We rent out modular assembly and packing stations that push, lift and press parts; they change hands often and get rough use.
We need an electric rod actuator with a servo motor and holding brake as the standard axis for all of them.

1. Volume is 5,000 a year. Cost aim: under EUR 230 each, without the motor.
2. Stroke 300 mm. Thrust 131 N continuous and 390 N peak, both ways. Top speed 900 mm/s, acceleration 5 m/s².
3. It moves 18 kg level or 8 kg upright. Our own guide rail carries the load sideways. A load must stay put when power fails.
4. It uses the 200 V, 100 W motor that our drives are set up for: 0.32 N m rated at 3,000 rpm, 0.95 N m peak, 4,500 rpm at most, brake 0.32 N m. Flange 40 mm square, pilot 30 mm, two screws M4 on a 46 mm circle, shaft 8 x 25 mm with a flat, 88 N radial load allowed. With brake it is 124 mm long and weighs 0.7 kg; its plugs reach 38.5 mm above its axis.
5. Retracted length at most 510 mm, width 55 mm, height 120 mm with plugs. Mass at most 3 kg.
6. It fits our brackets: four M5 on a 34 mm square at each end, centred on the rod; underneath, M5 in two rows 29 mm apart at 20, 96 and 395 mm from the front face, with 4 mm locating pins at 58 mm. Rod axis 24 mm above the feet. Rod end M8 female, 17 mm across flats.
7. It takes our round 4 mm magnetic switches.
8. Repeatability 0.05 mm. The rod end may turn 1° each way at most.
9. Indoor use at 5 to 40 °C, with dry dust and no hosing; the housing may reach 55 °C.
10. Our depot must be able to change the motor or a worn rod seal with hand tools, leaving the rod in place.

# The design

## What the load asks of a 100 W motor

The upright load is the hard case. With about 0.4 kg of rod and piston, 8.4 kg x (9.81 + 5) m/s² = 124 N while accelerating. The level load needs 18.4 x 5 = 92 N plus guide friction.

The motor's top speed and the rod's top speed fix the lead: 900 mm/s at 75 turns a second is 12 mm. At 78% efficiency, 2π x 0.32 x 0.78 / 0.012 gives 131 N, and the 0.95 N m peak gives about 390 N. A 16 mm lead would leave 98 N, short of the 131 N asked. A 10 mm lead would stop at 750 mm/s. A sliding screw at 50% efficiency would give 84 N, so it has to be a ball screw. A rolled one should be enough for 0.05 mm, and serves the cost aim better than a ground one.

At 900 mm/s, 131 N would be 118 W at the rod, more than the motor's rating. Full continuous thrust therefore holds up to 600 mm/s, the motor's rated speed.

## Folding the motor back over the body

In line, the rod end, body and motor add up to 14.5 + 414.5 + 124 = 553 mm before any coupling, against a limit of 510. Beside the body, the motor would make the unit at least 84 mm wide. So it lies on top, pointing forward, and a belt case at the rear joins the two shafts.

The body's top is 45.5 mm above the feet and the motor is 20 mm from axis to edge. Shaft centres of 46 mm leave 4.5 mm between them, of which 3 mm is needed to drop the motor when fitting the belt. Gears at these centres would be two 46 mm wheels or would need an idler, with lash and lubrication besides. A toothed belt runs dry.

## A body that is guide, foot and housing at once

The body is extruded 6063-T6. One section holds the 32 mm bore, two keyways, feet, corner lobes for the end screws and both switch grooves. A round tube with end plates would need separate feet and a separate guide against turning. The lathe only opens the ends: a 37 mm seat in front, and an M38 x 1 thread with a 38.5 mm pilot behind.

The length adds up from the front: seat 30, bumper 2, travel 304 (stroke plus 2 mm spare at each end), piston 54.5, bumper 2, bearing seat 22, in all 414.5 mm.

## Keeping the rod from turning

The nut's torque must end in the body. A flatted rod would be hard to seal, so the rod stays round and the piston carries two moulded acetal half shells, each with a 6 mm key in a 6.3 mm keyway. At peak torque each key takes 0.95 / (2 x 0.017) = 28 N on a flank of about 1.5 x 20 mm, or 0.9 MPa, in grease. Nominal play is 0.15 mm at 17 mm radius, 0.5° each way.

The nut seats on the floor of the piston's bore, so push goes face to face. Bond and a 5 mm pin take pull and torque: about 400 N on 19.6 mm² is 20 MPa.

## A long thin screw at 4,500 rpm

The screw's front end stands free inside the hollow rod. At 5 m/s², 60 mm into the stroke, it turns at 3,900 rpm with 275 mm free ahead of the nut. An 8.3 mm steel core of that length whirls near 4,700 rpm, which is too close. A split acetal ring on the tip, running in the rod's 17 mm bore, limits the whirl to about 0.2 mm: 0.15 mm of clearance in the rod and 0.05 mm of float on the tip.

Buckling is no concern: with the rod out, 315 mm of core carries π² x 206,000 x 233 / 315² = 4.8 kN, against 390 N at peak.

The rod is hard-chromed 304 tube, 20 mm outside, in a bronze bushing. A wiper seal in front of the bushing keeps dust out.

## Thrust bearings, and a third bearing for the belt

A matched pair of 7001 angular contact bearings, back to back, takes thrust both ways. Its 50 N preload keeps both bearings loaded up to about 2.8 x 50 = 140 N, just over rated thrust; at peak one of them unloads. They sit in a turned holder screwed into the body. A connecting shaft joins the screw's soft 8 mm journal to bearings and pulley. It is pressed, bonded and cross-pinned.

An overhung pulley would load the pair sideways. A small MR126 bearing in the belt cover takes about three quarters of the belt's pull. It floats 0.8 mm short of its shoulder, so it never shares the thrust.

## Belt tension between two limits

Two 36-tooth 2GT pulleys and a 9 mm belt carry 28 N at rated torque and 83 N at peak. The motor's shaft allows 88 N. I set 60 N cold; the aluminium case outgrows the glass cord, and I estimate 85 N at 55 °C. At 60 N both runs stay taut up to 60 x 0.0115 = 0.69 N m, twice rated torque. Above that one run slackens. That is my trade for the life of the motor's bearing, and it stays open until the belt has run at peak torque.

Only the motor pulley has flanges. The motor sits on a milled adapter that slides 3 mm down and 1 mm up in slots.

## Processes that 5,000 a year pays for

Belt box and cover are die-cast A380, with only seats, joint faces and holes machined. Milling the box from solid would turn most of a 46 x 92 mm block into chips. Casting asks for draft, 2 mm walls and rounded corners. Stopper shells, wear ring and bumpers are moulded. Round parts are turned with as many of their working seats as possible in one chucking. Pulleys come from ready-toothed bar. Extruded keyways, castings, pulley bar and the rolled screw are the choices that serve the cost aim.

## Air, cables and switches

Each stroke moves 94 cm³ of rod volume in or out. A 4 mm hole in the upper keyway, sheltered under the motor, lets the bore breathe at about 22 m/s at top speed. It must stay open.

The three angled plugs send their leads back toward the belt case, two of them swinging aside to clear the next plug. No cable passes through the body. A magnet band on the piston works the switches.

## Building it and opening it again

The connecting shaft goes onto the screw, the piston onto the nut, and the bearing block onto the shaft; rod and socket follow. This whole spindle slides in from behind and is screwed home. The rod cover and its retaining ring close the front. Belt box, motor, belt and cover come last.

For a motor change, the cover comes off with four M3 screws, the belt is slackened and taken off, and two M4 screws free the adapter. For a seal change, the load and any front bracket come off, the retaining ring comes out and two M3 screws, turned into the rod cover's front face, draw it forward over the 19.9 mm socket. The cover lies 4 mm deep in the body, so without these two holes there would be nothing to pull it by. They sit midway between seal groove and rim, with 1.2 mm of wall on either side.

## Check against the brief

- Cost: not costed, so EUR 230 isn't shown. Parts, tooling and assembly have to be priced at 5,000 a year before release.
- Stroke: met, 300 mm plus 2 mm at each end.
- Thrust: not shown. The calculated 131 and 390 N, the continuous figure up to 600 mm/s, rest on an assumed 78% efficiency with nothing to spare. Efficiency is to be tested; a lower one calls for less friction, or for a shorter lead at the cost of top speed. The belt is also to be tested at peak thrust, where one run is slack when cold; if it jumps teeth, the pulleys must grow.
- Speed: met by calculation for the level load, 900 mm/s at 4,500 rpm. Not shown for the upright one: lifting it steadily takes 82 N x 0.9 m/s / 0.78 = 95 W of the motor's 100 W, which hangs on the same efficiency test.
- Payloads and acceleration: met by calculation up to 600 mm/s. The upright load's 124 N or the level load's 92 N, plus guide friction and the spin-up of screw and rotor, is well inside the 390 N peak. Above 600 mm/s it draws on the motor's short-time torque, to be tested.
- Holding: met while the belt is whole, missed if it breaks. The load asks 82 x 0.012 / 2π = 0.16 N m of a 0.32 N m brake. The brake acts through the belt, so a broken belt drops an upright load. Before upright use is released, those stations need a clamp on the guide rail that catches the load if the belt breaks. It must be triggered from the load, as the motor's encoder does not see the break. Its grip on the stations' rail, its trip and the load's fall before it bites have to be worked out.
- Motor: fits; estimated shaft load 85 N of 88 N when hot, to be tested.
- Length, width, height: met, 455.5, 46 and 108.5 mm, or 109.5 mm with the motor at the top of its slots, where 510, 55 and 120 mm are allowed.
- Mass: met, 2.54 kg planned; a tally of the pieces comes nearer 2.7 kg, of at most 3 kg.
- Brackets and rod end: met, with four M5 on a 34 mm square at each end, M5 underneath in rows 29 mm apart at 20, 96 and 395 mm, 4 mm pin holes at 58 mm, the axis at 24 mm, and an M8 rod end 17 mm across flats.
- Switches: they fit the grooves; whether the magnet band trips them reliably is to be tested.
- Repeatability: to be tested.
- Rod turning: 0.5° nominal, an estimated 0.8° with extrusion tolerances; to be tested.
- Dust and heat: to be tested. Wiper and sealed bearings close the body except for its vent, which can draw in fine dust; if the test finds any on the screw, the vent needs a filter. The belt case has no gasket, which rules out hosing.
- Depot service: met for the motor, though an upright load must be propped, a rear bracket taken off and the belt tensioned again. The seal change is possible by calculation: M3 x 20 screws, 6 mm deep in the rod cover, stand 20 - 6 - 4 = 10 mm out of the body to pull by. Before release it needs a test with the depot's tools.

Two more weak spots. The bumpers stand only 2 mm proud, so they suit homing, not crashes: 18 kg at 0.9 m/s is 7.3 J, or 3.6 kN on average over 2 mm. The same crash could overload the belt cover's screws on a rear-mounted unit. That could tear the unit off its bracket, so both bumpers need more travel before any release, within the 54.5 mm of length still free. Until then the brief's rough use is missed. Travel and stiffness have to be worked out from what the cover's screws can bear. The screw must grow with the front bumper's travel, so its whirl has to be worked out again. The encoder has no battery to keep its count of turns, so the axis must be homed after each power-up.

The model that follows has neither the clamp nor the longer bumpers.

design.py (build123d, millimetres) builds the pieces and their assembly, and ends with product, the parts list, where each made piece names the folder of its shop programs. Its other words: bodies: what moves as one, the first standing still; joins: how the copies of a body hold; joints: a tree, each at 0 in the pose drawn; flexible: thin and springy; stops: copies that meet at the end of a range; couples: gears, screws, belts and cables; cables: drawn only; order: each copy with the way it comes from, and how far; show: about six seconds of the product at work; stands: false if it is held, hung or bolted down; mounted: what a wall, door or bench holds; set: formed after fitting; in_place: wound, tied or threaded where it sits; yearly: how many are made in a year; spec: the ratings, loads, sizes and flows of such a product; drives: what moves each axis; tools: tool points with their payload; unit: two parts of one bought reducer or screw. Part 1 of 2:

FILE: design.py
"""Electric rod actuator, size 25: 300 mm stroke, 12 mm lead, parallel 100 W servo motor with brake.

Each piece is built with its own z along the rod, toward the belt case, and its own y upward.
Names that end in _X are stations along the product, from the body's front face.
"""
from math import cos, pi, radians, sin, tan

from build123d import *


# Axes and ratings
STROKE, OVERTRAVEL, LEAD = 300, 2, 12
AXIS_Z, CENTRES = 24, 46
MOTOR_Z = AXIS_Z + CENTRES
PEAK_TORQUE = 0.95  # N m, three times the motor's rated torque
THRUST, PEAK_THRUST, ROD_SPEED = 131, 390, 900  # at 78% efficiency, and at 4,500 rpm

# Shop standards
EDGE, LEAD_IN, THREAD_LEAD, TAP_MOUTH = 0.3, 0.5, 0.7, 0.1  # chamfers
SLIP, PRESS = 0.03, 0.03  # off and on the shaft
END_PLAY = 0.3  # left at a shoulder where a ring or another face sets the place
PIN_GRIP = 0.02  # pin holes are reamed so much under
FINE_PITCH, RELIEF_W, RELIEF_DEPTH = 1, 2, 0.7
PITCH = {3: 0.5, 4: 0.7, 5: 0.8, 8: 1.25}
TAP_DRILL = {3: 2.5, 4: 3.3, 5: 4.2, 8: 6.8}
LOCK_WASHER_D, LOCK_WASHER_T, LOCK_WASHER_PLAY = {3: 6.2, 4: 7.6}, {3: 0.8, 4: 0.9}, 0.1  # DIN 127
DRILL_POINT, DRILL_PAST, REAM_PAST, REAM_STOCK = 140, 2, 0.6, 0.2
DRAFT, CAST_DRAFT, CORE_DRAFT = 1, 1.5, 3  # the belt case's walls lean by the die's draft
CAST_WALL, CAST_FILLET, ROOT_R, ROOM_R, CAST_STOCK = 2, 0.8, 0.6, 1.4, 0.5

# Body
BODY_L, BODY_W, BARREL_R = 414.5, 44, 22.2
MOUNT_SQUARE, MOUNT_D, MOUNT_DEPTH = 34, 5, 8  # 4 x M5 in front and 4 through the belt cover, for feet, flange or clevis
LOBE_R, LOBE_BLEND, PROFILE_R = 4.5, 1.5, 0.4
BODY_TOP = MOUNT_SQUARE / 2 + LOBE_R
FOOT_ROWS, FOOT_W, FOOT_H, FOOT_FLARE = 29, 7, 6, 20
SWITCH_AT, SWITCH_D, SWITCH_WEB = (19.4, -11.7), 4.2, (42, 10)  # grooves for round 4 mm magnetic switches
BORE_D, KEYWAY_W, KEYWAY_D = 32, 6.3, 36.6
SEAT_D, FRONT_SEAT_L, HOLDER_X = 37, 30, 392.5
REAR_SEAT_L = BODY_L - HOLDER_X
REAR_THREAD_D, REAR_RELIEF_D = 38, 38.2  # M38 x 1 draws the bearing holder against its shoulder
PILOT_D, REAR_PILOT_L = 38.5, 9.5  # the holder centres the belt box on the body
FOOT_HOLES_X, FOOT_HOLE_DEPTH = (20, 96, 395), 6.5  # 6 x M5 underneath
LOCATOR_X, LOCATOR_D, LOCATOR_SLOT, LOCATOR_DEPTH = 58, 4, 5, 4
BOX_SCREW_D, BOX_SCREW_L, BOX_THREAD_L = 4, 20, 12.5
VENT_X, VENT_D, VENT_DEPTH = 389, 4, 4  # the bore breathes through the upper keyway, sheltered by the motor

# Retaining ring DIN 472 37 x 1.5 and its groove
RING_X, RING_T, RING_GROOVE_D, RING_GROOVE_W = 2.5, 1.5, 39, 1.6
RING_GROOVE_X = RING_X - (RING_GROOVE_W - RING_T) / 2
RING_BACK, RING_TIP, RING_GAP = 3.6, 2.2, 4
RING_LUG_AT, RING_LUG_D, RING_EYE_D = (4.6, -15.1), 5.2, 2.5

# Rod cover, seal, bushing and bumpers
ROD_D = 20
ROD_COVER_X = RING_X + RING_T
ROD_COVER_L = FRONT_SEAT_L - END_PLAY - ROD_COVER_X
ROD_COVER_D, ROD_COVER_BORE = SEAT_D - 2 * SLIP, 20.6  # room for the anodising of cover and seat
PULL_HOLE_D, PULL_HOLE_DEPTH, PULL_HOLE_SPAN = 3, 6, 31.4  # 2 x M3: screws draw the cover out for a seal change
SEAL_Z, SEAL_D, SEAL_W, SEAL_GROOVE_W = 2, 26, 5, 5.5
SEAL_SQUEEZE, SEAL_HEEL_D, SEAL_LIP_L = 0.8, 21.2, 1.5  # 11% at the wiping lip and 20% at the sealing lip
BUSHING_D, BUSHING_L = 23, 15
BUSHING_PRESS, BUSHING_CLOSE = 0.05, 0.03  # pressed in, its bore closes to 20
BUMPER_T, BUMPER_D, BUMPER_BORE = 4, 30.5, 22
BUMPER_FLANGE_D, BUMPER_FLANGE_T, BUMPER_RECESS_D = 34, 2, 34.2
BUMPER_NIP = 0.3  # each flange is drawn into the body's shoulder; the front one holds the rod cover against its ring
BUMPER_Z = FRONT_SEAT_L - BUMPER_FLANGE_T - ROD_COVER_X
BUSHING_Z = BUMPER_Z - BUSHING_L

# Socket and rod
SOCKET_X, SOCKET_HEAD_L, SOCKET_D = -14.5, 12, 19.9
SOCKET_FLATS, SOCKET_FLAT_L, SOCKET_CHAMFER = 17, 7.5, 1.5
SOCKET_THREAD_D, SOCKET_THREAD_L = 8, 13  # M8 x 1.25 rod end
SPIGOT_D, SPIGOT_L = 18, 10  # M18 x 1 at both ends of the rod
ROD_X = SOCKET_X + SOCKET_HEAD_L
PISTON_X = FRONT_SEAT_L + BUMPER_T - BUMPER_FLANGE_T + STROKE + OVERTRAVEL
ROD_L = PISTON_X - ROD_X
ROD_GROUND_D, ROD_CHROME_UM = 19.92, 15
ROD_BORE, ROD_THREAD_L = 17, 12

# Piston group
PISTON_L = HOLDER_X - (BUMPER_T - BUMPER_FLANGE_T) - OVERTRAVEL - PISTON_X
PISTON_D, PISTON_BORE, PISTON_GROOVE_D = 31, 12, 28
NUT_D, NUT_L, NUT_BORE = 24, 40, 10.1
NUT_Z = PISTON_L - NUT_L - 1
PIN_D, PIN_L, PIN_Z, PIN_FOOT_R, PIN_PLAY = 5, 8, 24, 7.5, 0.1
MAGNET_Z, MAGNET_W, MAGNET_T, MAGNET_GAP = 3, 6, 1.4, 3
STOPPER_Z, STOPPER_GROOVE_W, STOPPER_L = 28.5, 24, 23.8
STOPPER_D, STOPPER_FOOT = 31.5, 1.5  # runs free in an extruded bore that is 0.3 under size
KEY_W, KEY_D = 6, 36  # each flank bears on 1.5 x 20, in grease
GREASE_POCKET, GREASE_DEPTH = (19, 2.4), 1.8
TAPER_L, TAPER_DROP = 1.5, 0.7  # lead-in at both ends of shell and key
PEG_D, PEG_L, PEG_PITCH = 3, 1.9, 14
PEG_CORE_D, PEG_RIBS, PEG_RIB_W, PEG_GRIP = 2.8, 6, 0.9, 0.1

# Ball screw 10 x 12 and its tip
SCREW_X, SCREW_D, SCREW_L, JOURNAL_D = 12, 10, 394, 8
JOURNAL_LAND, JOURNAL_PRESS, BOND_GAP = 5, 0.015, 0.02  # tight under the collar only, so that the bearing seat keeps its size
SCREW_STARTS, SCREW_ROOT_D, TRACK_R = 2, 8.3, 1.1
TIP_L, TIP_D, TIP_GROOVE_D, TIP_GROOVE_W = 8, 15.8, 13.8, 5
WEAR_RING_D, WEAR_RING_BORE, WEAR_RING_W, WEAR_RING_GAP = 16.7, 13.9, 4.8, 1.5

# Fixed bearing and connecting shaft
BEARING_BORE, BEARING_D, BEARING_W, BEARING_SPLIT = 12, 28, 8, 17.1
LOCK_RING_D, LOCK_RING_L, LOCK_RING_BORE = 30, 6, 18  # M30 x 1
SHOULDER_D, SHIELD_RELIEF = 24, 0.5  # bears on the outer rings only
SPANNER_HOLE_D, SPANNER_HOLE_DEPTH, SPANNER_SPAN = 2.5, 3, 23.5
HOLDER_LIP, HOLDER_THREAD_L, HOLDER_SPANNER_SPAN = 3, 11, 33
BEARING_Z = BUMPER_FLANGE_T + LOCK_RING_L
HOLDER_RELIEF_Z, HOLDER_RELIEF_D = BEARING_Z + LEAD_IN - RELIEF_W, 30.4
HOLDER_L = BEARING_Z + 2 * BEARING_W + HOLDER_LIP
BEARING_X = HOLDER_X + BEARING_Z
COLLAR_D, COLLAR_L = 16, 6
SHAFT_X = BEARING_X - COLLAR_L
JOURNAL_Z = SHAFT_X - SCREW_X
SHAFT_SOCKET_L = SCREW_X + SCREW_L + 1 - SHAFT_X
CROSS_PIN_D, CROSS_PIN_L, CROSS_PIN_X = 2.5, 16, SHAFT_X + COLLAR_L / 2
SPACER_D, SPACER_BORE, SPACER_L = 16.8, 12.1, 2.5
SPACER_X = BEARING_X + 2 * BEARING_W
LOCKNUT_D, LOCKNUT_FLATS, LOCKNUT_T = 10, 16, 5  # M10 x 1
SEAT_K5, SHAFT_NICKEL_UM, RACE_GAP = 0.005, 3, 0.1
SHAFT_SEAT_END, SHAFT_THREAD_END, SHAFT_PULLEY_END = 23, 30, 40
TAIL_BORE, TAIL_D, TAIL_W, TAIL_SPLIT, TAIL_RELIEF_D = 6, 12, 4, 8, 10  # MR126
SHAFT_SEAT_D = BEARING_BORE + SEAT_K5 - 2 * SHAFT_NICKEL_UM / 1000  # k5 once plated
SHAFT_TAIL_D = TAIL_BORE - 2 * SHAFT_NICKEL_UM / 1000  # js5 once plated
SHAFT_L = SHAFT_PULLEY_END + TAIL_W
TAIL_X = SHAFT_X + SHAFT_PULLEY_END

# Belt drive: 2GT, 1:1
TEETH, BELT_PITCH, BELT_W, BELT_BACK, CORD_HEIGHT = 36, 2, 9, 0.63, 0.254
PULLEY_D = TEETH * BELT_PITCH / pi - 2 * CORD_HEIGHT
TOOTH_H, TOOTH_TIP_R, TOOTH_FLANK_R, TOOTH_OFFSET, TOOTH_ROOT_R = 0.75, 0.555, 1, 0.4, 0.15  # the standard 2GT tooth
GROOVE_PLAY = 0.02  # all round the belt's tooth
PULLEY_BORE, SHAFT_FLAT, SHAFT_FLAT_L = 8, 3.5, 6
SET_SCREW_D, SET_SCREW_L = 4, 6
SET_MOUTH_D, SET_MOUTH_DEPTH = 4.2, 1.2  # thread and screw end below the grooves' floor, out of the belt's reach
SCREW_PULLEY_X, SCREW_PULLEY_W, MOTOR_PULLEY_W = SHAFT_X + SHAFT_THREAD_END, 9.5, 10
BELT_X = SCREW_PULLEY_X + SCREW_PULLEY_W / 2
FLANGE_D, FLANGE_BORE, FLANGE_T, HUB_D = 25, 18.1, 1, 18
STAKE_D, STAKE_BORE, STAKE_H = 19, 16.4, 0.4

# Belt box
BOX_X = BODY_L
CASE_W, CASE_H, CASE_R = 46, 92, 5
BOX_L, NECK_L, BOX_FLOOR = 19, 7.5, 2
FLOOR_Z = NECK_L + BOX_FLOOR
PILOT_DEPTH = HOLDER_X + HOLDER_L + END_PLAY - BOX_X  # the box bears on the body's end face
PILOT_RELIEF_D, PILOT_RELIEF_Z = 33, 7
LEAD_NOTCH_D, LEAD_NOTCH_L = 3.6, 4  # lets a switch's lead out of its groove
PAD_W, PAD_H, PAD_R, PAD_T, PAD_WAIST, PAD_GAP = 42, 43, 3, 1.5, 35, 18
WEB = (33, 6)  # ties the pad to the neck
SCREW_WINDOW_D, MOTOR_WINDOW_D, MOTOR_WINDOW_H = 24.5, 27, 30
CLEAR = {3: 3.4, 4: 4.5}
SPOT_D, SPOT_Z = 7.5, 9
SLOT_GRID, SLOT_DROP, SLOT_TAKE_UP = (32, 30), 3, 1  # with the motor dropped, the belt passes over its flange
SLOT_TRAVEL = SLOT_DROP + SLOT_TAKE_UP
SLOT_MID = CENTRES + SLOT_TAKE_UP - SLOT_TRAVEL / 2
WASHER_D, WASHER_BORE, WASHER_T, WASHER_SEAT_W = 8, 4.3, 0.5, 8.6  # ISO 7092, across the slots
COVER_SCREW_D, COVER_SCREW_L, COVER_SCREW_SPAN, COVER_THREAD_L = 3, 12, 39, 8
BOSS_W, DOWEL_BOSS_W = 7, 6.5
DOWEL_D, DOWEL_L, DOWEL_SPAN, DOWEL_DEPTH, DOWEL_ROOM = 3, 10, 85, 5.5, 5
DOWEL_ASIDE = 3  # the cover goes on one way up only
NECK_DOWEL, NECK_DOWEL_HOLE = (12, -18.5), 3.1  # clocks the box on the body
GUARD_W, GUARD_R, GUARD_H, GUARD_T = 14, 14, 14.5, 3.2  # U rib between the belt's runs

# Belt cover
COVER_X, COVER_T = BOX_X + BOX_L, 7.5
COVER_DEPTH = 5
RECESS_D, RECESS_DEPTH, RECESS_BOSS_W = 8.2, 3.5, 12
MOUNT_BOSS_W, MOUNT_CORE_D = 9, 3.4
TAIL_BOSS_D, TAIL_BOSS_Z = 17, 1.5
COVER_DOWEL_HOLE = 3.2  # the dowels lead the cover onto the tail bearing, and leave it free to centre there
TAIL_FLOAT = 0.8  # the tail bearing takes no thrust, also where a narrow matched pair sets the shaft further back
TAIL_SEAT_Z = TAIL_X + TAIL_W + TAIL_FLOAT - COVER_X

# Motor adapter and servo motor: 40 mm flange, pilot 30, bolt circle 46, shaft 8 x 25
FRAME, FRAME_CORNER, FRAME_NOTCH, NOTCH_R, NOTCH_EDGE, BRAKE_EDGE = 40, 2.5, 12.3, 0.5, 1.4, 0.7
MOTOR_PILOT_D, MOTOR_PILOT_L, MOTOR_PCD, MOTOR_SHAFT_L, MOTOR_FLAT_L = 30, 2.5, 46, 25, 16
MOTOR_SCREW_D, MOTOR_SCREW_L = 4, 12
ADAPTER_T, ADAPTER_RISE, ADAPTER_CORNER = 11.5, 2, 3
MOTOR_X = BOX_X + NECK_L - PAD_T - ADAPTER_T
WASHER_Z = BOX_X + SPOT_Z - MOTOR_X
MOTOR_FLANGE_T, STATOR_END, BRAKE_END, MOTOR_END = 5, -49, -98.5, -124
CAP_CORNER, CAP_BEVEL, CAP_SLOPE, CAP_RECESS, CAP_POCKET_D, SEAM = 1.5, 1, (4, 1.5), 3, 6.6, 0.2
LEDGE_REACH, LEDGE_T = 14, 3  # carries the encoder's socket out over the relieved corner
CAP_RECESSES = [(13.6, 6.5), (-FRAME_NOTCH, 6.5), (FRAME_NOTCH, -5.5), (-FRAME_NOTCH, -11.5)]  # inner corners
CAP_SCREWS = [(17, 10), (-17, 10), (17, -8.5), (-8, -16.5)]
CAP_SCREW_D, CAP_SCREW_L, CAP_WASHER_D, CAP_WASHER_T = 2, 30, 4.8, 0.9
TIE_SCREW_AT, TIE_SCREW_D, TIE_SCREW_L, TIE_NOTCH = 15.8, 3, 12, (-65.5, -54.5)
# The motor's inside
MOTOR_BORE, CAP_BORE, CAP_WALL = 32, 32, 4.5
STACK, STACK_BORE, SLOTS, SLOT_SIZE, SLOT_R, SLOT_MOUTH = (-42, -12), 18, 12, (4, 3.2), 12, (3, 1)
END_TURN_D, END_TURN_BORE, END_TURN_L = 29, 19.5, 4.5
ROTOR_D, ROTOR_SHOULDER_D, POLES, POLE_GAP, ROTOR_END = 17.2, 9.5, 10, (3, 0.8), -106
MOTOR_BEARING_D, MOTOR_BEARING_W, MOTOR_BEARING_SPLIT, MOTOR_BEARINGS_Z = 19, 6, 11.5, (-5, -97)  # 698
FIELD, COIL, COIL_D, COIL_BORE = (-91, -67), (-84, -67), 28, 20
BRAKE_PLATE_T, BRAKE_AIR_GAP, BRAKE_DISC_D, BRAKE_BORE = 3, 0.1, 29, 10.5
BRAKE_SPRINGS, BRAKE_SPRING_D, BRAKE_SPRING_L, BRAKE_SPRING_R = 4, 3, 10, 7.6
ARMATURE_Z = FIELD[1]
CODE_DISC_D, CODE_DISC_T, CODE_HUB_D, CODE_HUB_L = 24, 1, 12, 5
BOARD_Z, BOARD_T, SENSOR, CHIP, HEADER, HEADER_Y = -111, 1.6, (6, 5, 2.5), (8, 8, 1.2), (10, 4, 4), 9

# Plugs: middle (across, along), socket (width, length, height), hood (width, length, top, edge radius),
# outlet (across, height, diameter), the lead's diameter, and where the wires go down (across, along)
ENCODER = dict(at=(0, -109), socket=(23.5, 20, 26), hood=(15, 20, 34.5, 3.5), outlet=(-2, 28.6, 11), lead=7, wire=(0, -113))
BRAKE = dict(at=(-4, -64.5), socket=(15.5, 21.5, 24), hood=(13, 16.5, 37, 3), outlet=(-5.5, 31.5, 9.5), lead=5.5, wire=(-3, -68.8))
POWER = dict(at=(6.4, -39.5), socket=(22.5, 18.4, 23.5), hood=(18.5, 14, 38.5, 4), outlet=(3.2, 32.5, 11.8), lead=7.5, wire=(4, -43.8))
OUTLET_L, OUTLET_CONE, PLUG_FOOT_T, PLUG_FOOT_RIM = 4.5, 3, 1.5, 0.8
NOSE, NOSE_KEY, NOSE_GRIP, WIRE_WAY_D = (10, 12, 3), 2, 0.06, 3

CORNERS = [(x * MOUNT_SQUARE / 2, y * MOUNT_SQUARE / 2) for x, y in ((1, 1), (-1, 1), (-1, -1), (1, -1))]
COVER_SCREWS = [(x * COVER_SCREW_SPAN / 2, y) for x, y in ((1, 0), (-1, 0), (-1, CENTRES), (1, CENTRES))]
DOWELS = [(DOWEL_ASIDE, (CENTRES - DOWEL_SPAN) / 2), (0, (CENTRES + DOWEL_SPAN) / 2)]
MOTOR_SCREWS = [(MOTOR_PCD / 2 * cos(radians(a)), MOTOR_PCD / 2 * sin(radians(a))) for a in (135, 315)]
ADAPTER_SCREWS = [(way * SLOT_GRID[0] / 2, way * SLOT_GRID[1] / 2) for way in (1, -1)]
SLOTS_AT = [(way * x, SLOT_MID + y) for x, y in ADAPTER_SCREWS for way in (1, -1)]
TIE_SCREWS = [(way * TIE_SCREW_AT, way * TIE_SCREW_AT) for way in (1, -1)]
STOPPER_MID = STOPPER_Z + STOPPER_GROOVE_W / 2
PEGS_Z = [STOPPER_MID + way * PEG_PITCH / 2 for way in (-1, 1)]

CUT = Mode.SUBTRACT
STANDING = (Align.CENTER, Align.CENTER, Align.MIN)


# Features that several pieces share

def round_step(d, z0, z1, mode=Mode.ADD):
    with Locations((0, 0, z0)):
        Cylinder(d / 2, z1 - z0, align=STANDING, mode=mode)


def rims(builder, *circles):
    """The round edges about the z axis at each (diameter, z)."""
    return [e for e in builder.edges().filter_by(GeomType.CIRCLE) for d, z in circles
            if abs(2 * e.radius - d) < 1e-3 and (e.arc_center - Vector(0, 0, z)).length < 1e-3]


def corners_on(sketch, d):
    """The corners of a sketch that lie on the circle d."""
    return [v for v in sketch.vertices() if abs(2 * Vector(v).length - d) < 1e-3]


def edges_at(shape, z):
    return shape.edges().filter_by(Plane.XY).filter_by_position(Axis.Z, z - 1e-3, z + 1e-3)


def half_section(*points):
    """A sketch to revolve about z, from (diameter, z) corners."""
    with BuildSketch(Plane.XZ) as section:
        Polygon(*[(d / 2, z) for d, z in points], align=None)
    return section.sketch


def drill_tip(d):
    return d / 2 / tan(radians(DRILL_POINT / 2))


def blind_hole(d, depth, drill, drill_depth, mouth=EDGE):
    """A drilled hole below z = 0, opened to d by tap or reamer, with a chamfered mouth."""
    with BuildPart() as hole:
        revolve(half_section((0, 0), (drill, 0), (drill, -drill_depth), (0, -drill_depth - drill_tip(drill))), Axis.Z)
        round_step(d, -depth, 0)
        if mouth:
            revolve(half_section((0, 0), (d + 2 * mouth, 0), (0, -d / 2 - mouth)), Axis.Z)
    return hole.part


def tapped(d, depth):
    return blind_hole(d, depth, TAP_DRILL[d], depth + DRILL_PAST, mouth=TAP_MOUTH)


def reamed(d, depth, fit=0.0):
    return blind_hole(d + fit, depth, d - REAM_STOCK, depth + REAM_PAST)


def drilled(d, depth, mouth=EDGE):
    return blind_hole(d, depth, d, depth, mouth)


def sink(tool, points, outward):
    """Cuts the tool into a face at each point."""
    with Locations(*[Plane(origin=p, z_dir=outward) for p in points]):
        add(tool, mode=CUT)


def spanner_holes(span, z, outward):
    sink(drilled(SPANNER_HOLE_D, SPANNER_HOLE_DEPTH, mouth=0), [(way * span / 2, 0, z) for way in (1, -1)], (0, 0, outward))


def drafted(outline, z0, z1, angle, blend=0.0):
    """The outline drawn from z0 to z1, narrowing by the draft angle, its far edge rounded."""
    with BuildPart() as prism:
        with BuildSketch(Plane.XY.offset(z0)):
            add(outline)
        extrude(amount=z1 - z0)
        walls = prism.faces().filter_by(Axis.Z, reverse=True)
        draft(walls, Plane.XY.offset(z0), angle if z1 > z0 else -angle)
        if blend:
            fillet(edges_at(prism, z1), blend)
    return prism.part


def core_pin(d, z0, z1, blend=0.0):
    """A cored hole or a boss, d across at z0 and narrower toward z1."""
    with BuildPart() as pin:
        revolve(half_section((0, z0), (d, z0), (d - 2 * abs(z1 - z0) * tan(radians(CORE_DRAFT)), z1), (0, z1)), Axis.Z)
        if blend:
            fillet(edges_at(pin, z1), blend)
    return pin.part


def ring(d, bore, length, edge=0.0):
    with BuildPart() as part:
        round_step(d, 0, length)
        round_step(bore, 0, length, CUT)
        if edge:
            chamfer(part.edges().filter_by(GeomType.CIRCLE), edge)
    return part.part


# Body and its front end

def keyed_round(d, key_w, key_d, tip_r):
    """A circle d with a key above and below."""
    with BuildSketch() as outline:
        Circle(key_d / 2)
        Rectangle(key_w, 2 * key_d, mode=Mode.INTERSECT)
        fillet(outline.vertices(), tip_r)
        Circle(d / 2)
        fillet([v for v in corners_on(outline, d) if abs(v.X) < key_w], PROFILE_R)
    return outline.sketch


def body_profile():
    with BuildSketch() as profile:
        Circle(BARREL_R)
        with Locations((0, BODY_TOP)):
            Rectangle(BODY_W, BODY_TOP + AXIS_Z, align=(Align.CENTER, Align.MAX), mode=Mode.INTERSECT)
        with Locations(*CORNERS):
            Circle(LOBE_R)
        fillet([v for v in profile.vertices() if v.Y > LOBE_R and LOBE_R * 2 < abs(v.X) < BODY_TOP - 1], LOBE_BLEND)
        with Locations((0, SWITCH_AT[1] - EDGE)):
            Rectangle(*SWITCH_WEB)
        flare = FOOT_H * tan(radians(FOOT_FLARE))
        with Locations((FOOT_ROWS / 2, -AXIS_Z), (-FOOT_ROWS / 2, -AXIS_Z)):
            Polygon((-FOOT_W / 2, 0), (FOOT_W / 2, 0), (FOOT_W / 2 + flare, FOOT_H), (-FOOT_W / 2 - flare, FOOT_H), align=None)
        with Locations(SWITCH_AT, (-SWITCH_AT[0], SWITCH_AT[1])):
            Circle(SWITCH_D / 2, mode=CUT)
        lips = [v for v in profile.vertices() if abs(abs(v.X) - SWITCH_WEB[0] / 2) < 1e-3 and abs(v.Y - SWITCH_AT[1]) < SWITCH_D / 2]
        feet = [v for v in profile.vertices() if v.Y < FOOT_H - AXIS_Z and abs(v.X) > FOOT_W]
        fillet(lips + feet, PROFILE_R)
        add(keyed_round(BORE_D, KEYWAY_W, KEYWAY_D, PROFILE_R), mode=CUT)
    return profile.sketch


def make_body():
    with BuildPart() as body:
        extrude(body_profile(), BODY_L, dir=(0, 0, 1))
        round_step(SEAT_D, 0, FRONT_SEAT_L, CUT)
        round_step(REAR_THREAD_D, HOLDER_X, BODY_L, CUT)
        round_step(REAR_RELIEF_D, HOLDER_X, HOLDER_X + RELIEF_W, CUT)
        round_step(PILOT_D, BODY_L - REAR_PILOT_L, BODY_L, CUT)
        chamfer(rims(body, (SEAT_D, 0), (PILOT_D, BODY_L)), EDGE)
        revolve(half_section((0, HOLDER_X), (BORE_D + 2 * LEAD_IN, HOLDER_X), (0, HOLDER_X - BORE_D / 2 - LEAD_IN)), Axis.Z, mode=CUT)
        round_step(RING_GROOVE_D, RING_GROOVE_X, RING_GROOVE_X + RING_GROOVE_W, CUT)
        sink(tapped(MOUNT_D, MOUNT_DEPTH), [(x, y, 0) for x, y in CORNERS], (0, 0, -1))
        sink(tapped(BOX_SCREW_D, BOX_THREAD_L), [(x, y, BODY_L) for x, y in CORNERS], (0, 0, 1))
        sink(drilled(DOWEL_D - PIN_GRIP, DOWEL_DEPTH), [(*NECK_DOWEL, BODY_L)], (0, 0, 1))
        sink(drilled(VENT_D, VENT_DEPTH), [(0, BODY_TOP, VENT_X)], (0, 1, 0))
        rows = (-FOOT_ROWS / 2, FOOT_ROWS / 2)
        sink(tapped(MOUNT_D, FOOT_HOLE_DEPTH), [(x, -AXIS_Z, z) for x in rows for z in FOOT_HOLES_X], (0, -1, 0))
        with BuildSketch(Plane.XZ.offset(AXIS_Z)):
            with Locations((rows[0], LOCATOR_X)):
                Circle(LOCATOR_D / 2)
            with Locations((rows[1], LOCATOR_X)):
                SlotOverall(LOCATOR_SLOT, LOCATOR_D)
        extrude(amount=-LOCATOR_DEPTH, mode=CUT)
    return body.part


def make_retaining_ring():
    with BuildPart() as clip:
        with BuildSketch():
            Circle(RING_GROOVE_D / 2)
            with Locations((0, (RING_TIP - RING_BACK) / 2)):
                Circle((RING_GROOVE_D - RING_BACK - RING_TIP) / 2, mode=CUT)
            with Locations(RING_LUG_AT, (-RING_LUG_AT[0], RING_LUG_AT[1])):
                Circle(RING_LUG_D / 2)
                Circle(RING_EYE_D / 2, mode=CUT)
            with Locations((0, -RING_GROOVE_D / 2)):
                Rectangle(RING_GAP + EDGE, RING_GROOVE_D / 2, mode=CUT)
        extrude(amount=RING_T)
    return clip.part


def make_rod_cover():
    with BuildPart() as cover:
        round_step(ROD_COVER_D, 0, ROD_COVER_L)
        round_step(ROD_COVER_BORE, 0, ROD_COVER_L, CUT)
        round_step(SEAL_D, SEAL_Z, SEAL_Z + SEAL_GROOVE_W, CUT)
        round_step(BUSHING_D, BUSHING_Z, ROD_COVER_L, CUT)
        round_step(BUMPER_RECESS_D, BUMPER_Z, ROD_COVER_L, CUT)
        chamfer(rims(cover, (ROD_COVER_D, 0), (ROD_COVER_D, ROD_COVER_L), (BUSHING_D, BUMPER_Z)), EDGE)
        sink(tapped(PULL_HOLE_D, PULL_HOLE_DEPTH), [(way * PULL_HOLE_SPAN / 2, 0, 0) for way in (1, -1)], (0, 0, -1))
    return cover.part


def make_bushing():
    return ring(BUSHING_D + BUSHING_PRESS, ROD_D + BUSHING_CLOSE, BUSHING_L, EDGE)


def make_rod_seal():
    """Wiping lip in front, sealing lip behind; both are drawn into the rod, and the back into its groove."""
    lip, heel, back, middle = ROD_D - SEAL_SQUEEZE, SEAL_HEEL_D, SEAL_D + SEAL_SQUEEZE, (ROD_D + SEAL_D) / 2
    with BuildPart() as seal:
        revolve(half_section((lip, 0), (SEAL_D, 0), (back, SEAL_W), (middle + 1, SEAL_W), (middle, SEAL_W - SEAL_LIP_L),
                             (middle - 1, SEAL_W), (lip, SEAL_W), (heel, SEAL_W - SEAL_LIP_L), (heel, SEAL_LIP_L)), Axis.Z)
    return seal.part


def make_bumper():
    with BuildPart() as bumper:
        round_step(BUMPER_FLANGE_D, 0, BUMPER_FLANGE_T + BUMPER_NIP)
        add(core_pin(BUMPER_D, BUMPER_FLANGE_T + BUMPER_NIP, BUMPER_T))
        add(core_pin(BUMPER_BORE, 0, BUMPER_T), mode=CUT)
    return bumper.part


# Rod group

def make_socket():
    end, ramp = SOCKET_HEAD_L + SPIGOT_L, (SOCKET_D - SOCKET_FLATS) / 2
    with BuildPart() as socket:
        round_step(SOCKET_D, 0, SOCKET_HEAD_L)
        round_step(SPIGOT_D - 2 * RELIEF_DEPTH, SOCKET_HEAD_L, end)
        round_step(SPIGOT_D, SOCKET_HEAD_L + RELIEF_W, end)
        chamfer(rims(socket, (SPIGOT_D, end)), THREAD_LEAD)
        chamfer(rims(socket, (SOCKET_D, 0)), SOCKET_CHAMFER)
        with BuildSketch(Plane.XZ) as flat:
            Polygon((SOCKET_FLATS / 2, 0), (SOCKET_D / 2 + 1, 0), (SOCKET_D / 2 + 1, SOCKET_FLAT_L + ramp + 1),
                    (SOCKET_FLATS / 2, SOCKET_FLAT_L), align=None)
        cutter = extrude(amount=SOCKET_D / 2, both=True, mode=Mode.PRIVATE)
        with PolarLocations(0, 4):
            add(cutter, mode=CUT)
        sink(tapped(SOCKET_THREAD_D, SOCKET_THREAD_L), [(0, 0, 0)], (0, 0, -1))
    return socket.part


def make_rod():
    with BuildPart() as rod:
        round_step(ROD_GROUND_D, 0, ROD_L)
        round_step(ROD_BORE, 0, ROD_L, CUT)
        round_step(SPIGOT_D, 0, ROD_THREAD_L, CUT)
        round_step(SPIGOT_D, ROD_L - ROD_THREAD_L, ROD_L, CUT)
        chamfer(rims(rod, (ROD_GROUND_D, 0), (ROD_GROUND_D, ROD_L)), EDGE)
        chamfer(rims(rod, (SPIGOT_D, 0), (SPIGOT_D, ROD_L)), TAP_MOUTH)  # runs on through the thread's crests, and leads the wear ring in
    return rod.part


def make_piston():
    with BuildPart() as piston:
        round_step(PISTON_D, 0, PISTON_L)
        round_step(SPIGOT_D - 2 * RELIEF_DEPTH, -SPIGOT_L, 0)
        round_step(SPIGOT_D, -SPIGOT_L, -RELIEF_W)
        for z, width in ((MAGNET_Z, MAGNET_W), (STOPPER_Z, STOPPER_GROOVE_W)):
            with Locations((0, 0, z)):
                add(ring(BORE_D, PISTON_GROOVE_D, width), mode=CUT)
        round_step(PISTON_BORE, -SPIGOT_L, PISTON_L, CUT)
        round_step(NUT_D, NUT_Z, PISTON_L, CUT)
        chamfer(rims(piston, (SPIGOT_D, -SPIGOT_L)), THREAD_LEAD)
        chamfer(rims(piston, (PISTON_D, 0), (PISTON_D, PISTON_L), (NUT_D, PISTON_L)), LEAD_IN)
        sink(reamed(PIN_D, PIN_L, -PIN_GRIP), [(0, PISTON_D / 2, PIN_Z)], (0, 1, 0))
        with BuildSketch(Plane.XZ):
            with Locations(*[(0, z) for z in PEGS_Z]):
                Circle(PEG_D / 2)
        extrude(amount=PISTON_D, both=True, mode=CUT)
    return piston.part


def stopper_wedge():
    """The room between the stopper's two drafted ends."""
    with BuildPart() as wedge:
        with BuildSketch(Plane.ZY):
            with Locations((0, STOPPER_FOOT)):
                Trapezoid(STOPPER_L, KEY_D / 2, 90 - DRAFT, align=(Align.CENTER, Align.MIN))
        extrude(amount=STOPPER_D, both=True)
    return wedge.part


def tapered_ends(d):
    """Half section of a barrel as long as the stopper, whose tapered ends cut the diameter d."""
    end, full = STOPPER_L / 2, STOPPER_L / 2 - 2 * TAPER_L
    small, large = d - 2 * TAPER_DROP, d + 2 * TAPER_DROP
    return half_section((0, -end), (small, -end), (large, -full), (large, full), (small, end), (0, end))


def make_rotation_stopper():
    """Half shell: slides in the body's bore, its key in a keyway; two pegs with crush ribs key it to the piston."""
    with BuildSketch() as ribs:
        with PolarLocations(PEG_D / 2, PEG_RIBS):
            Rectangle(PEG_D, PEG_RIB_W)
        Circle((PEG_D + PEG_GRIP) / 2, mode=Mode.INTERSECT)
    with BuildSketch() as pocket:
        SlotOverall(*GREASE_POCKET)
    with BuildPart() as lead_ins:
        with BuildSketch(Plane.XZ) as noses:
            Rectangle(KEY_W + 2 * TAPER_L, STOPPER_L)
            chamfer(noses.vertices(), 2 * TAPER_L)
        extrude(amount=-KEY_D)
        revolve(tapered_ends(KEY_D), Axis.Z, mode=Mode.INTERSECT)
        revolve(tapered_ends(STOPPER_D), Axis.Z)
    with BuildPart() as stopper:
        with BuildSketch():
            add(keyed_round(STOPPER_D, KEY_W, KEY_D, EDGE))
            Circle(PISTON_GROOVE_D / 2, mode=CUT)
        extrude(amount=STOPPER_L, both=True)
        add(lead_ins.part, mode=Mode.INTERSECT)
        add(stopper_wedge(), mode=Mode.INTERSECT)
        with Locations(Plane.ZX):
            add(drafted(pocket.sketch, KEY_D / 2, KEY_D / 2 - GREASE_DEPTH, CORE_DRAFT, LEAD_IN), mode=CUT)
        peg_tip = PISTON_GROOVE_D / 2 - PEG_L
        with BuildSketch(Plane.XZ.offset(-peg_tip)):
            with GridLocations(0, PEG_PITCH, 1, 2):
                Circle(PEG_CORE_D / 2)
        extrude(amount=-PEG_L - 1)
        chamfer(stopper.edges().filter_by(Plane.XZ).filter_by_position(Axis.Y, peg_tip - 0.01, peg_tip + 0.01), EDGE)
        with BuildSketch(Plane.XZ.offset(-peg_tip - EDGE)):
            with GridLocations(0, PEG_PITCH, 1, 2):
                add(ribs.sketch)
        extrude(amount=-PEG_L)
    return stopper.part


def make_magnet():
    with BuildPart() as magnet:
        add(ring(PISTON_GROOVE_D + 2 * MAGNET_T, PISTON_GROOVE_D, MAGNET_W))
        with Locations((0, PISTON_GROOVE_D / 2, 0)):
            Box(MAGNET_GAP, 4 * MAGNET_T, MAGNET_W, align=STANDING, mode=CUT)
    return magnet.part


# Screw group

def make_ball_screw():
    """Two right-handed ball tracks, between two journals that are pressed home to their shoulders; the drive end is also bonded and pinned."""
    tip, land, journal, pitch = JOURNAL_D + PRESS, JOURNAL_D + JOURNAL_PRESS, JOURNAL_D - BOND_GAP, LEAD / SCREW_STARTS
    with BuildPart() as track:
        with BuildSketch(Plane.XZ):
            with Locations((SCREW_ROOT_D / 2 + TRACK_R, 0)):
                Circle(TRACK_R)
        with BuildLine():
            Helix(LEAD, LEAD, SCREW_D / 2)
        sweep(is_frenet=True)
    with BuildPart() as screw:
        round_step(SCREW_D, TIP_L, JOURNAL_Z)
        with Locations(*[Location((0, 0, k * pitch), (0, 0, 45)) for k in range(-1, int(SCREW_L / pitch))]):
            add(track.part, mode=CUT)
        round_step(tip, 0, TIP_L)
        round_step(land, JOURNAL_Z, JOURNAL_Z + JOURNAL_LAND)
        round_step(journal, JOURNAL_Z + JOURNAL_LAND, SCREW_L)
        chamfer(rims(screw, (tip, 0), (journal, SCREW_L)), LEAD_IN)
        with Locations((0, 0, CROSS_PIN_X - SCREW_X)):
            Cylinder((CROSS_PIN_D - PIN_GRIP) / 2, SCREW_D, rotation=(90, 0, 0), mode=CUT)
    return screw.part


def make_ball_nut():
    with BuildPart() as nut:
        add(ring(NUT_D - SLIP, NUT_BORE, NUT_L, LEAD_IN))
        with BuildSketch(Plane.XZ.offset(-PIN_FOOT_R)):
            with Locations((0, PIN_Z - NUT_Z)):
                Circle((PIN_D + PIN_PLAY) / 2)
        extrude(amount=-PIN_L, mode=CUT)
        sink(drilled(PIN_D + PIN_PLAY, LEAD_IN, mouth=LEAD_IN), [(0, NUT_D / 2, PIN_Z - NUT_Z)], (0, 1, 0))
    return nut.part


def make_wear_ring_holder():
    with BuildPart() as holder:
        add(ring(TIP_D, JOURNAL_D, TIP_L, EDGE))
        with Locations((0, 0, (TIP_L - TIP_GROOVE_W) / 2)):
            add(ring(ROD_BORE, TIP_GROOVE_D, TIP_GROOVE_W), mode=CUT)
    return holder.part


def make_wear_ring():
    """Split ring, drafted both ways from its middle."""
    half = WEAR_RING_W / 2
    lean = 2 * half * tan(radians(DRAFT))
    with BuildPart() as wear:
        revolve(half_section((WEAR_RING_BORE, 0), (WEAR_RING_BORE + lean, -half), (WEAR_RING_D - lean, -half),
                             (WEAR_RING_D, 0), (WEAR_RING_D - lean, half), (WEAR_RING_BORE + lean, half)), Axis.Z)
        chamfer(rims(wear, (WEAR_RING_D - lean, -half), (WEAR_RING_D - lean, half)), LEAD_IN)
        gap = WEAR_RING_GAP
        extrude(half_section((gap, 0), (gap + lean, half), (-gap - lean, half), (-gap, 0), (-gap - lean, -half), (gap + lean, -half)),
                WEAR_RING_D, dir=(0, 1, 0), mode=CUT)
    return wear.part


def make_connecting_shaft():
    seat, pulley_seat, tail = SHAFT_SEAT_D, PULLEY_BORE - SLIP, SHAFT_TAIL_D
    with BuildPart() as shaft:
        round_step(COLLAR_D, 0, COLLAR_L)
        round_step(seat, COLLAR_L, SHAFT_SEAT_END)
        round_step(LOCKNUT_D - 2 * RELIEF_DEPTH, SHAFT_SEAT_END, SHAFT_THREAD_END)
        round_step(LOCKNUT_D, SHAFT_SEAT_END + RELIEF_W, SHAFT_THREAD_END)
        round_step(pulley_seat, SHAFT_THREAD_END, SHAFT_PULLEY_END)
        round_step(tail, SHAFT_PULLEY_END, SHAFT_L)
        chamfer(rims(shaft, (LOCKNUT_D, SHAFT_THREAD_END)), LEAD_IN)
        chamfer(rims(shaft, (COLLAR_D, 0), (seat, SHAFT_SEAT_END), (pulley_seat, SHAFT_PULLEY_END), (tail, SHAFT_L)), EDGE)
        sink(reamed(JOURNAL_D, SHAFT_SOCKET_L), [(0, 0, 0)], (0, 0, -1))
        sink(reamed(CROSS_PIN_D, COLLAR_D + DRILL_PAST, -PIN_GRIP), [(0, COLLAR_D / 2, COLLAR_L / 2)], (0, 1, 0))
        with Locations((0, SHAFT_FLAT, BELT_X - SHAFT_X)):
            Box(PULLEY_BORE, 1, SHAFT_FLAT_L, align=(Align.CENTER, Align.MIN, Align.CENTER), mode=CUT)
    return shaft.part


def make_bearing_holder():
    """Screwed into the body with a pin spanner; its pilot stands out into the belt box."""
    outside, pilot_z, relief_end = PILOT_D - SLIP, HOLDER_THREAD_L + RELIEF_W, HOLDER_RELIEF_Z + RELIEF_W
    with BuildPart() as holder:
        round_step(REAR_THREAD_D, 0, HOLDER_THREAD_L)
        round_step(REAR_THREAD_D - 2 * RELIEF_DEPTH, HOLDER_THREAD_L, pilot_z)
        round_step(outside, pilot_z, HOLDER_L)
        round_step(SHOULDER_D, 0, HOLDER_L, CUT)
        round_step(BEARING_D, 0, HOLDER_L - HOLDER_LIP, CUT)
        round_step(LOCK_RING_D, 0, relief_end, CUT)
        round_step(HOLDER_RELIEF_D, HOLDER_RELIEF_Z, relief_end, CUT)
        round_step(BUMPER_RECESS_D, 0, BUMPER_FLANGE_T, CUT)
        chamfer(rims(holder, (REAR_THREAD_D, 0)), THREAD_LEAD)
        chamfer(rims(holder, (outside, pilot_z), (outside, HOLDER_L), (BEARING_D, relief_end)), EDGE)
        spanner_holes(HOLDER_SPANNER_SPAN, HOLDER_L, 1)
    return holder.part


def make_bearing_stopper():
    """Threaded ring that clamps the outer rings; a pin spanner turns it."""
    with BuildPart() as stopper:
        add(ring(LOCK_RING_D, LOCK_RING_BORE, LOCK_RING_L))
        round_step(SHOULDER_D, LOCK_RING_L - SHIELD_RELIEF, LOCK_RING_L, CUT)
        chamfer(rims(stopper, (LOCK_RING_D, 0), (LOCK_RING_D, LOCK_RING_L)), THREAD_LEAD)
        spanner_holes(SPANNER_SPAN, 0, -1)
    return stopper.part


def make_spacer():
    return ring(SPACER_D, SPACER_BORE, SPACER_L, EDGE)


def make_locknut():
    with BuildPart() as nut:
        with BuildSketch():
            RegularPolygon(LOCKNUT_FLATS / 2, 6, major_radius=False)
        extrude(amount=LOCKNUT_T)
        revolve(half_section((LOCKNUT_D, 0), (LOCKNUT_FLATS - EDGE, 0), (LOCKNUT_FLATS + 1.5 * LOCKNUT_T, LOCKNUT_T / 2),
                             (LOCKNUT_FLATS - EDGE, LOCKNUT_T), (LOCKNUT_D, LOCKNUT_T)), Axis.Z, mode=Mode.INTERSECT)
    return nut.part


def make_bearing_inner_ring():
    return ring(BEARING_SPLIT, BEARING_BORE, BEARING_W, EDGE)


def make_bearing_outer_ring():
    return ring(BEARING_D, BEARING_SPLIT + RACE_GAP, BEARING_W, EDGE)


def make_tail_bearing_inner_ring():
    return ring(TAIL_SPLIT, TAIL_BORE, TAIL_W, EDGE / 2)


def make_tail_bearing_outer_ring():
    return ring(TAIL_D, TAIL_SPLIT + RACE_GAP, TAIL_W, EDGE / 2)


# Belt drive

def belt_tooth(play=0.0):
    """One tooth, from the belt's land at x = 0 toward -x; with play, the pulley's groove."""
    flank_centre, tip_centre = Vector(0, -TOOTH_OFFSET), Vector(TOOTH_TIP_R - TOOTH_H, 0)
    flank_r = TOOTH_FLANK_R + play
    half, blend = flank_r - TOOTH_OFFSET, flank_centre + (tip_centre - flank_centre).normalized() * flank_r
    with BuildSketch() as tooth:
        with BuildLine():
            RadiusArc(blend, (0, half), flank_r)
            Polyline((0, half), (CORD_HEIGHT, half), (CORD_HEIGHT, -half), (0, -half))
            RadiusArc((0, -half), (blend.X, -blend.Y), flank_r)
            ThreePointArc((blend.X, -blend.Y), (-TOOTH_H - play, 0), blend)
        make_face()
    return tooth.sketch


def pulley_profile():
    with BuildSketch() as profile:
        Circle(PULLEY_D / 2)
        with PolarLocations(PULLEY_D / 2, TEETH):
            add(belt_tooth(GROOVE_PLAY), mode=CUT)
        fillet(corners_on(profile, PULLEY_D), TOOTH_ROOT_R)
    return profile.sketch


def toothed_wheel(width):
    """Pulley body about z = 0; the set screw's hole is centred on a groove, and its mouth ends in the two next ones."""
    top = [(0, PULLEY_D / 2, 0)]
    with BuildPart() as wheel:
        extrude(pulley_profile(), width / 2, both=True)
        sink(drilled(SET_SCREW_D, PULLEY_D / 2, mouth=0), top, (0, 1, 0))
        sink(drilled(SET_MOUTH_D, SET_MOUTH_DEPTH, mouth=0), top, (0, 1, 0))
    return wheel.part


def make_screw_pulley():
    half = SCREW_PULLEY_W / 2
    with BuildPart() as pulley:
        add(toothed_wheel(SCREW_PULLEY_W))
        round_step(PULLEY_BORE, -half, half, CUT)
        chamfer(rims(pulley, (PULLEY_BORE, -half), (PULLEY_BORE, half)), EDGE)
    return pulley.part


def make_motor_pulley(lip_d=STAKE_D, lip_h=STAKE_H):
    """A lip at each end of the hub is staked over a flange."""
    half = MOTOR_PULLEY_W / 2
    face = half + FLANGE_T
    with BuildPart() as pulley:
        add(toothed_wheel(MOTOR_PULLEY_W))
        with Locations(Plane.XY, Plane.YX):
            round_step(HUB_D, half, face)
            with Locations((0, 0, face)):
                add(ring(lip_d, STAKE_BORE, lip_h))
        round_step(PULLEY_BORE, -face, face, CUT)
        chamfer(rims(pulley, (PULLEY_BORE, -face), (PULLEY_BORE, face)), EDGE)
    return pulley.part


def make_pulley_flange():
    return ring(FLANGE_D, FLANGE_BORE, FLANGE_T)


def make_belt():
    tooth, r = belt_tooth(), PULLEY_D / 2
    with BuildPart() as belt:
        with BuildSketch():
            with Locations((0, CENTRES / 2)):
                SlotCenterToCenter(CENTRES, PULLEY_D + 2 * BELT_BACK, rotation=90)
                SlotCenterToCenter(CENTRES, PULLEY_D, rotation=90, mode=CUT)
            for x, y, turn in ((-r, 0, 180), (r, CENTRES, 0)):
                with Locations((0, y)), PolarLocations(r, TEETH // 2 + 1, turn, 180, endpoint=True):
                    add(tooth)
                with Locations((x, CENTRES / 2)), GridLocations(0, BELT_PITCH, 1, CENTRES // BELT_PITCH - 1):
                    add(tooth, rotation=turn)
        extrude(amount=BELT_W / 2, both=True)
    return belt.part


# Belt case

def case_outline():
    with BuildSketch() as outline:
        with Locations((0, CENTRES / 2)):
            RectangleRounded(CASE_W, CASE_H, CASE_R)
    return outline.sketch


def case_room(side_bosses, corner_boss=0):
    """The room inside the case's wall, less its bosses: ((x, y), width) on the sides, and one for each dowel."""
    with BuildSketch() as room:
        with Locations((0, CENTRES / 2)):
            Rectangle(CASE_W - 2 * CAST_WALL, CASE_H - 2 * CAST_WALL)
        for (x, y), width in side_bosses:
            with Locations((2 * x, y)):
                SlotCenterToCenter(2 * abs(x), width, mode=CUT)
        with Locations(*[(x, 2 * y - CENTRES / 2) for x, y in DOWELS]):
            SlotCenterToCenter(DOWEL_SPAN, DOWEL_BOSS_W, rotation=90, mode=CUT)
        if corner_boss:
            with Locations(*[(2 * x, 2 * y) for x, y in CORNERS[2:]]):
                RectangleRounded(MOUNT_SQUARE + corner_boss, MOUNT_SQUARE + corner_boss, corner_boss / 2, mode=CUT)
        on_wall = [v for v in room.vertices() if abs(v.X) > CASE_W / 2 - CAST_WALL - 1e-3 or abs(v.Y - CENTRES / 2) > CASE_H / 2 - CAST_WALL - 1e-3]
        fillet(on_wall, ROOM_R)
    return room.sketch


def belt_box_casting():
    """As it leaves the die, parted at the rim; stock stands on neck, pad, pilot and rim."""
    rim = BOX_L + CAST_STOCK
    with BuildSketch() as neck:
        side = 2 * (BODY_TOP + NECK_L * tan(radians(CAST_DRAFT)))
        RectangleRounded(side, side, LOBE_R)
    with BuildSketch() as pad:
        with Locations((0, CENTRES)):
            RectangleRounded(PAD_W, PAD_H, PAD_R)
            with GridLocations(PAD_WAIST + PAD_GAP, 0, 2, 1):
                RectangleRounded(PAD_GAP, PAD_GAP, ROOM_R, mode=CUT)
    with BuildSketch() as web:
        with Locations((0, CENTRES / 2)):
            Rectangle(*WEB)
    with BuildSketch() as window:
        with Locations((0, SLOT_MID)):
            SlotOverall(MOTOR_WINDOW_H, MOTOR_WINDOW_D, rotation=90)
    with BuildSketch() as guard:
        with Locations((0, GUARD_R + GUARD_H / 2)):
            Rectangle(GUARD_W, GUARD_H)
        with Locations((0, GUARD_R + GUARD_T + GUARD_H / 2)):
            Rectangle(GUARD_W - 2 * GUARD_T, GUARD_H, mode=CUT)
        fillet(guard.vertices(), ROOM_R)
    with BuildSketch() as slot:
        SlotCenterToCenter(SLOT_TRAVEL, CLEAR[MOTOR_SCREW_D] + 2 * (BOX_FLOOR + PAD_T) * tan(radians(CORE_DRAFT)), rotation=90)
    with BuildPart() as box:
        add(drafted(case_outline(), rim, NECK_L, CAST_DRAFT))
        add(drafted(neck.sketch, NECK_L, -CAST_STOCK, CAST_DRAFT))
        add(drafted(pad.sketch, NECK_L, NECK_L - PAD_T - CAST_STOCK, CORE_DRAFT))
        front = box.faces().filter_by(Plane.XY).sort_by(Axis.Z)[-2]
        fillet([e for wire in front.inner_wires() for e in wire.edges()], ROOT_R)
        add(drafted(web.sketch, NECK_L, NECK_L - PAD_T, CORE_DRAFT))
        fillet(edges_at(box, NECK_L - PAD_T).sort_by(Axis.Y)[0], ROOT_R)
        add(drafted(case_room([(p, BOSS_W) for p in COVER_SCREWS]), rim, FLOOR_Z, CORE_DRAFT, CAST_FILLET), mode=CUT)
        add(drafted(guard.sketch, FLOOR_Z, BOX_L - 1, CORE_DRAFT))
        floor = box.faces().filter_by(Plane.XY).filter_by_position(Axis.Z, FLOOR_Z - 0.1, FLOOR_Z + 0.1)[0]
        fillet(floor.inner_wires()[0].edges(), CAST_FILLET)
        add(core_pin(PILOT_D - CAST_STOCK, -CAST_STOCK, PILOT_DEPTH - CAST_STOCK, ROOT_R), mode=CUT)
        add(core_pin(PILOT_RELIEF_D, 0, PILOT_RELIEF_Z, CAST_FILLET), mode=CUT)
        add(core_pin(SCREW_WINDOW_D, FLOOR_Z, 0), mode=CUT)
        add(drafted(window.sketch, FLOOR_Z, 0, CORE_DRAFT), mode=CUT)
        with Locations(*SLOTS_AT):
            add(drafted(slot.sketch, FLOOR_Z, 0, CORE_DRAFT), mode=CUT)
        with Locations(*CORNERS):
            add(core_pin(BOX_SCREW_D, FLOOR_Z, -CAST_STOCK), mode=CUT)
        with Locations((BODY_TOP, SWITCH_AT[1]), (-BODY_TOP, SWITCH_AT[1])):
            add(core_pin(LEAD_NOTCH_D, -CAST_STOCK, LEAD_NOTCH_L, ROOM_R), mode=CUT)
    return box.part

def make_belt_box():
    with BuildPart() as box:
        add(belt_box_casting())
        Box(2 * CASE_W, 2 * CASE_H, BOX_L, align=STANDING, mode=Mode.INTERSECT)
        with Locations((0, CENTRES)):
            Box(CASE_W, PAD_H + 1, NECK_L - PAD_T, align=STANDING, mode=CUT)
        round_step(PILOT_D, 0, PILOT_DEPTH, CUT)
        chamfer(rims(box, (PILOT_D, 0)), EDGE)
        sink(drilled(NECK_DOWEL_HOLE, DOWEL_ROOM), [(*NECK_DOWEL, 0)], (0, 0, -1))
        with BuildSketch(Plane.XY.offset(SPOT_Z)):
            with Locations(*SLOTS_AT):
                SlotCenterToCenter(SLOT_TRAVEL, WASHER_SEAT_W, rotation=90)
        extrude(amount=BOX_L, mode=CUT)
        with Locations(*CORNERS):
            round_step(CLEAR[BOX_SCREW_D], 0, BOX_L, CUT)
            round_step(SPOT_D, SPOT_Z, BOX_L, CUT)
        sink(tapped(COVER_SCREW_D, COVER_THREAD_L), [(x, y, BOX_L) for x, y in COVER_SCREWS], (0, 0, 1))
        sink(reamed(DOWEL_D, DOWEL_DEPTH, -PIN_GRIP), [(x, y, BOX_L) for x, y in DOWELS], (0, 0, 1))
    return box.part


def cover_recess(open_sided):
    """Room for a screw's head in the cover's back; the upper pair is open toward +x."""
    with BuildSketch() as outline:
        if open_sided:
            with Locations((RECESS_D / 2, 0)):
                SlotCenterToCenter(RECESS_D, RECESS_D)
        else:
            Circle(RECESS_D / 2)
    return drafted(outline.sketch, COVER_T, COVER_T - RECESS_DEPTH, CORE_DRAFT)


def cover_room():
    return case_room([(p, RECESS_BOSS_W) for p in COVER_SCREWS] + [(p, MOUNT_BOSS_W) for p in CORNERS[:2]], MOUNT_BOSS_W)


def belt_cover_casting():
    """As it leaves the die, parted at the rim; stock stands on the rim and in the bearing's seat."""
    with BuildPart() as cover:
        add(drafted(case_outline(), -CAST_STOCK, COVER_T, CAST_DRAFT, LEAD_IN))
        add(drafted(cover_room(), -CAST_STOCK, COVER_DEPTH, CORE_DRAFT, CAST_FILLET), mode=CUT)
        add(core_pin(TAIL_BOSS_D, COVER_DEPTH, TAIL_BOSS_Z))
        fillet(rims(cover, (TAIL_BOSS_D, COVER_DEPTH)), CAST_FILLET)
        add(core_pin(TAIL_D - CAST_STOCK, TAIL_BOSS_Z, TAIL_SEAT_Z - CAST_STOCK), mode=CUT)
        add(core_pin(TAIL_RELIEF_D, TAIL_SEAT_Z - CAST_STOCK, TAIL_SEAT_Z + SHIELD_RELIEF), mode=CUT)
        with Locations(*CORNERS):
            add(core_pin(MOUNT_CORE_D, -CAST_STOCK, COVER_T), mode=CUT)
        for x, y in COVER_SCREWS:
            with Locations(Location((x, y, 0), (0, 0, 0 if x > 0 else 180))):
                add(cover_recess(open_sided=y > 0), mode=CUT)
    return cover.part


def make_belt_cover():
    with BuildPart() as cover:
        add(belt_cover_casting())
        split(bisect_by=Plane.XY)
        round_step(TAIL_D, 0, TAIL_SEAT_Z, CUT)
        chamfer(rims(cover, (TAIL_D, TAIL_BOSS_Z)), EDGE)
        with Locations(*COVER_SCREWS):
            round_step(CLEAR[COVER_SCREW_D], 0, COVER_T, CUT)
        with Locations(*CORNERS):
            round_step(MOUNT_D, 0, COVER_T, CUT)
        sink(drilled(COVER_DOWEL_HOLE, DOWEL_ROOM), [(x, y, 0) for x, y in DOWELS], (0, 0, -1))
    return cover.part


def make_motor_adapter():
    with BuildPart() as adapter:
        with BuildSketch() as outline:
            with Locations((0, ADAPTER_RISE / 2)):
                Rectangle(FRAME, FRAME + ADAPTER_RISE)
            chamfer(outline.vertices(), ADAPTER_CORNER)
        extrude(amount=ADAPTER_T)
        round_step(MOTOR_PILOT_D, 0, ADAPTER_T, CUT)
        chamfer(rims(adapter, (MOTOR_PILOT_D, 0)), EDGE)
        with Locations(*MOTOR_SCREWS, *ADAPTER_SCREWS):
            round_step(MOTOR_SCREW_D, 0, ADAPTER_T, CUT)
    return adapter.part


# Servo motor, bought as one unit; z = 0 is its flange face

def flange_outline(corner=FRAME_CORNER):
    with BuildSketch() as outline:
        Rectangle(FRAME, FRAME)
        chamfer(outline.vertices(), corner)
    return outline.sketch


def motor_section(z0, z1, edge=NOTCH_EDGE, corner=FRAME_CORNER):
    """A length of housing, two corners relieved for the flange screws."""
    with BuildPart() as section:
        with BuildSketch(Plane.XY.offset(z0)) as outline:
            add(flange_outline(corner))
            reach = FRAME_NOTCH + FRAME / 2
            with Locations((-reach, reach), (reach, -reach)):
                RectangleRounded(FRAME, FRAME, NOTCH_R, mode=CUT)
            chamfer([v for v in outline.vertices() if abs(abs(v.X) + abs(v.Y) - reach) < 1e-3], edge)
        extrude(amount=z1 - z0)
        chamfer(edges_at(section, z0) + edges_at(section, z1), SEAM)
    return section.part


def plug_plane(plug, height):
    """Lies on the motor's top, under the plug's middle; its y points to the tail."""
    return Plane(origin=(plug["at"][0], height, plug["at"][1]), x_dir=(1, 0, 0), z_dir=(0, 1, 0))


def plug_nose(plug, grip=0.0):
    """The contact block, keyed by one cut corner."""
    with BuildPart() as nose:
        with BuildSketch(plug_plane(plug, plug["socket"][2])) as outline:
            Rectangle(NOSE[0] + grip, NOSE[1] + grip)
            chamfer(outline.vertices().sort_by_distance((NOSE[0], -NOSE[1], 0))[0], NOSE_KEY)
        extrude(amount=-NOSE[2])
    return nose.part


def add_socket(plug):
    width, length, top = plug["socket"]
    with BuildSketch(plug_plane(plug, top)) as outline:
        RectangleRounded(width, length, NOTCH_R)
    extrude(outline.sketch, FRAME / 2 - top - LEAD_IN)
    add(plug_nose(plug), mode=CUT)
    with BuildSketch(Plane.XZ) as way:
        with Locations(plug["wire"]):
            Circle(WIRE_WAY_D / 2)
    extrude(way.sketch, -top, mode=CUT)
